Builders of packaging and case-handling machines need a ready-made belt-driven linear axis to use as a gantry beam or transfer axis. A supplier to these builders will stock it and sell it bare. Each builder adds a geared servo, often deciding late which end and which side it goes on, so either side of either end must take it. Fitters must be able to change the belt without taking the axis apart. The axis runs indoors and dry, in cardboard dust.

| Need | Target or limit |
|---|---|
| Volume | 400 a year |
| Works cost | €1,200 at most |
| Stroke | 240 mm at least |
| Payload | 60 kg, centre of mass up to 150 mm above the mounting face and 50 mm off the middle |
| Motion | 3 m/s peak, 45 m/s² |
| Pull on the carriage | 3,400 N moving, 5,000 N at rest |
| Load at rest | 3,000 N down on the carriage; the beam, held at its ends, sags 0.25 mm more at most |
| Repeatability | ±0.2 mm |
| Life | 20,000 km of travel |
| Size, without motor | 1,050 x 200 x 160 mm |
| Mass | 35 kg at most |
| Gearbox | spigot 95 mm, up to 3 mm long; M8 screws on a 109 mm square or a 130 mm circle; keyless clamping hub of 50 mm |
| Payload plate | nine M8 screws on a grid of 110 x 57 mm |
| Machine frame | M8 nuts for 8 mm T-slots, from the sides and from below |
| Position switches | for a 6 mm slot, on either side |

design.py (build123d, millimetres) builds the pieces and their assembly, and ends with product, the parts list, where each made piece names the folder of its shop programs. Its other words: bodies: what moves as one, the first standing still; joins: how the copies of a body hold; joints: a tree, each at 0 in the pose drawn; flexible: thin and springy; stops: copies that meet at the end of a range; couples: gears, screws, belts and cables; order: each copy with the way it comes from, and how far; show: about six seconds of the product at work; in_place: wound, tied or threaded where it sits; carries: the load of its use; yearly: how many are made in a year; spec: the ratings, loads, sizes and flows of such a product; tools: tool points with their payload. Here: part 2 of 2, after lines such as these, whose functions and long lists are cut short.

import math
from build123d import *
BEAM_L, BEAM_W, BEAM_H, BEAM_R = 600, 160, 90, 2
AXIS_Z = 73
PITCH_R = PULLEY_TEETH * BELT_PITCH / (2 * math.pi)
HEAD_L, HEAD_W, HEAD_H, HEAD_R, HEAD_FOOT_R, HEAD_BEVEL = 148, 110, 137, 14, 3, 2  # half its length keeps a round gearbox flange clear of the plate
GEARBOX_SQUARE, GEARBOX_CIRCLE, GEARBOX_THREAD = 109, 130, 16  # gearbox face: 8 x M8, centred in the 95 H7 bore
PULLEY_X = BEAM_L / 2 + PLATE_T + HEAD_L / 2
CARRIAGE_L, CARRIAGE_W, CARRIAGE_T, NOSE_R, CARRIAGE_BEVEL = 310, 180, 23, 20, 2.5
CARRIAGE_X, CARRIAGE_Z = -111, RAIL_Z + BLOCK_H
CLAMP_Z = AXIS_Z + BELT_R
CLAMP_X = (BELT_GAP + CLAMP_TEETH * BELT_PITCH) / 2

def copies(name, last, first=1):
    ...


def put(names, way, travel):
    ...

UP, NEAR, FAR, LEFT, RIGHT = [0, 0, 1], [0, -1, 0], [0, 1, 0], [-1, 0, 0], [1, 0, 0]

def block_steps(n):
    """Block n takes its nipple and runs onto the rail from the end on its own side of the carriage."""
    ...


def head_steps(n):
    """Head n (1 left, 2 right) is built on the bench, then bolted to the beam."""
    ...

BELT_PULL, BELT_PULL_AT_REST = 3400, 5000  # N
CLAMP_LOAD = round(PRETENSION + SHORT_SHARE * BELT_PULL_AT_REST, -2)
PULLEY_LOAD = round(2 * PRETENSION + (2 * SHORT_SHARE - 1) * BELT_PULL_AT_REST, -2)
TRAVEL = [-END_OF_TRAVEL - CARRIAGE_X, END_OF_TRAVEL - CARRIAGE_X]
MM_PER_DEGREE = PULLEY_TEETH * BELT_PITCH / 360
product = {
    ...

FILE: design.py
    "bodies": {
        "frame": ["Beam-1"],
        "carriage": ["Carriage-1", *copies("Ball block", 4), *copies("End cap", 8), *copies("Cap screw", 16), *copies("Nipple extension", 4), *copies("Grease nipple", 4),
                     *copies("Block screw", 16), *copies("Belt clamp", 2), *copies("Clamp cover", 2),
                     *copies("Cover screw", 16), *copies("Tension screw", 2), *copies("Slot washer", 4), *copies("Locking screw", 8)],
        "drive pulley": ["Pulley-1", *copies("Pulley flange", 2), *copies("Bearing inner ring", 2)],
        "idler pulley": ["Pulley-2", *copies("Pulley flange", 4, 3), *copies("Bearing inner ring", 4, 3)],
    },
    "joins": [
        *[[f"Bearing inner ring-{k}", f"Pulley-{(k + 1) // 2}", "press"] for k in range(1, 5)],
        *[[f"Dowel-{k}", f"Head-{(k + 1) // 2}", "press"] for k in range(1, 5)],
        *[[f"Circlip-{k}", f"Head-{(k + 1) // 2}", "snap"] for k in range(1, 5)],
        *[[name, "Beam-1", "snap"] for name in copies("Slot strip", 2)],
    ],
    "joints": [
        {"name": "travel", "type": "slide", "on": "frame", "moves": "carriage", "at": [CARRIAGE_X, 0, CARRIAGE_Z], "axis": [1, 0, 0], "range": TRAVEL},
        {"name": "drive pulley", "type": "hinge", "on": "frame", "moves": "drive pulley", "at": [-PULLEY_X, 0, AXIS_Z], "axis": [0, 1, 0]},
        {"name": "idler pulley", "type": "hinge", "on": "frame", "moves": "idler pulley", "at": [PULLEY_X, 0, AXIS_Z], "axis": [0, 1, 0]},
    ],
    "stops": [
        {"joint": "travel", "at": TRAVEL[0], "between": ["Carriage-1", "Buffer-1"]},
        {"joint": "travel", "at": TRAVEL[1], "between": ["Carriage-1", "Buffer-3"]},
    ],
    "couples": [
        {"follows": "travel", "drive": "drive pulley", "ratio": MM_PER_DEGREE, "between": ["Belt clamp-1", "Pulley-1"], "belt": "Belt-1"},
        {"follows": "idler pulley", "drive": "drive pulley", "ratio": 1, "between": ["Pulley-2", "Pulley-1"], "belt": "Belt-1"},
    ],
    # The axis is sold bare: it has no drives, supply, cables, boards or sensors. The customer's geared servo locks into either hollow shaft.
    "tools": [{"on": "Carriage-1", "at": [CARRIAGE_X, 0, CARRIAGE_Z + CARRIAGE_T], "payload_kg": 60}],
    "carries": [{"on": ["Carriage-1"], "newtons": 3000}],
    "order": [
        {"put": ["Beam-1"]},
        put(copies("Nut strip", 2), RIGHT, BEAM_L),
        put(copies("Rail", 2), UP, 20),
        put(copies("Rail screw", 16), UP, 30),
        *block_steps(1), *block_steps(2), *block_steps(3), *block_steps(4),
        *head_steps(1),
        *head_steps(2),
        # The clamps are screwed together on the bench, the left one at its outer setting, and stood on their feet between the blocks.
        {"group": "clamps", "steps": [{"put": copies("Belt clamp", 2)}, put(["Tension screw-1"], LEFT, 160), put(["Tension screw-2"], RIGHT, 160)]},
        put(["@clamps"], UP, 50),
        {"put": ["Belt-1"], "in_place": "threaded"},  # in at one upper slot, round the pulley, along the channel and out at the other
        put(copies("Clamp cover", 2), UP, 20),
        put(copies("Cover screw", 16), UP, 25),  # crosswise to 2 N m, and again once the belt has settled: they alone set its squeeze
        put(["Carriage-1"], UP, 50),
        put(copies("Block screw", 16), UP, 35),
        put(copies("Slot washer", 4), UP, 20),
        # These stay snug until the belt is taut: at mid-stroke a straight ball-end driver, leant 20 degrees past the belt's edge, reaches each tension screw.
        put(copies("Locking screw", 8), UP, 45),
        put(["Slot strip-1"], NEAR, 10),
        put(["Slot strip-2"], FAR, 10),
    ],
    "show": [
        {"move": {"drive pulley": (TRAVEL[1] - 5) / MM_PER_DEGREE}, "seconds": 1.5},
        {"move": {"drive pulley": (TRAVEL[0] + 5) / MM_PER_DEGREE}, "seconds": 1.5},
        {"move": {"drive pulley": 150}, "seconds": 0.8},
        {"move": {"drive pulley": 300}, "seconds": 0.8},
        {"move": {"drive pulley": 0}, "seconds": 1.4},
    ],
    "spec": {
        "size": [2 * PULLEY_X + HEAD_L, CARRIAGE_W, CARRIAGE_Z + CARRIAGE_T],
        "grams": 29900,
        "loads": [
            {"joint": "drive pulley", "newton_metres": round(BELT_PULL * PITCH_R / 1000)},
            {"on": "Pulley-1", "newtons": PULLEY_LOAD, "way": RIGHT, "at": [-PULLEY_X, 0, AXIS_Z]},
            {"on": "Belt clamp-1", "newtons": CLAMP_LOAD, "way": LEFT, "at": [CARRIAGE_X - CLAMP_X, 0, CLAMP_Z]},
            {"on": "Belt clamp-2", "newtons": CLAMP_LOAD, "way": RIGHT, "at": [CARRIAGE_X + CLAMP_X, 0, CLAMP_Z]},
        ],
        "mates": [[name, face] for name in copies("Head", 2) for face in (f"PCD {GEARBOX_CIRCLE}", f"holes {GEARBOX_SQUARE}")],
    },
}
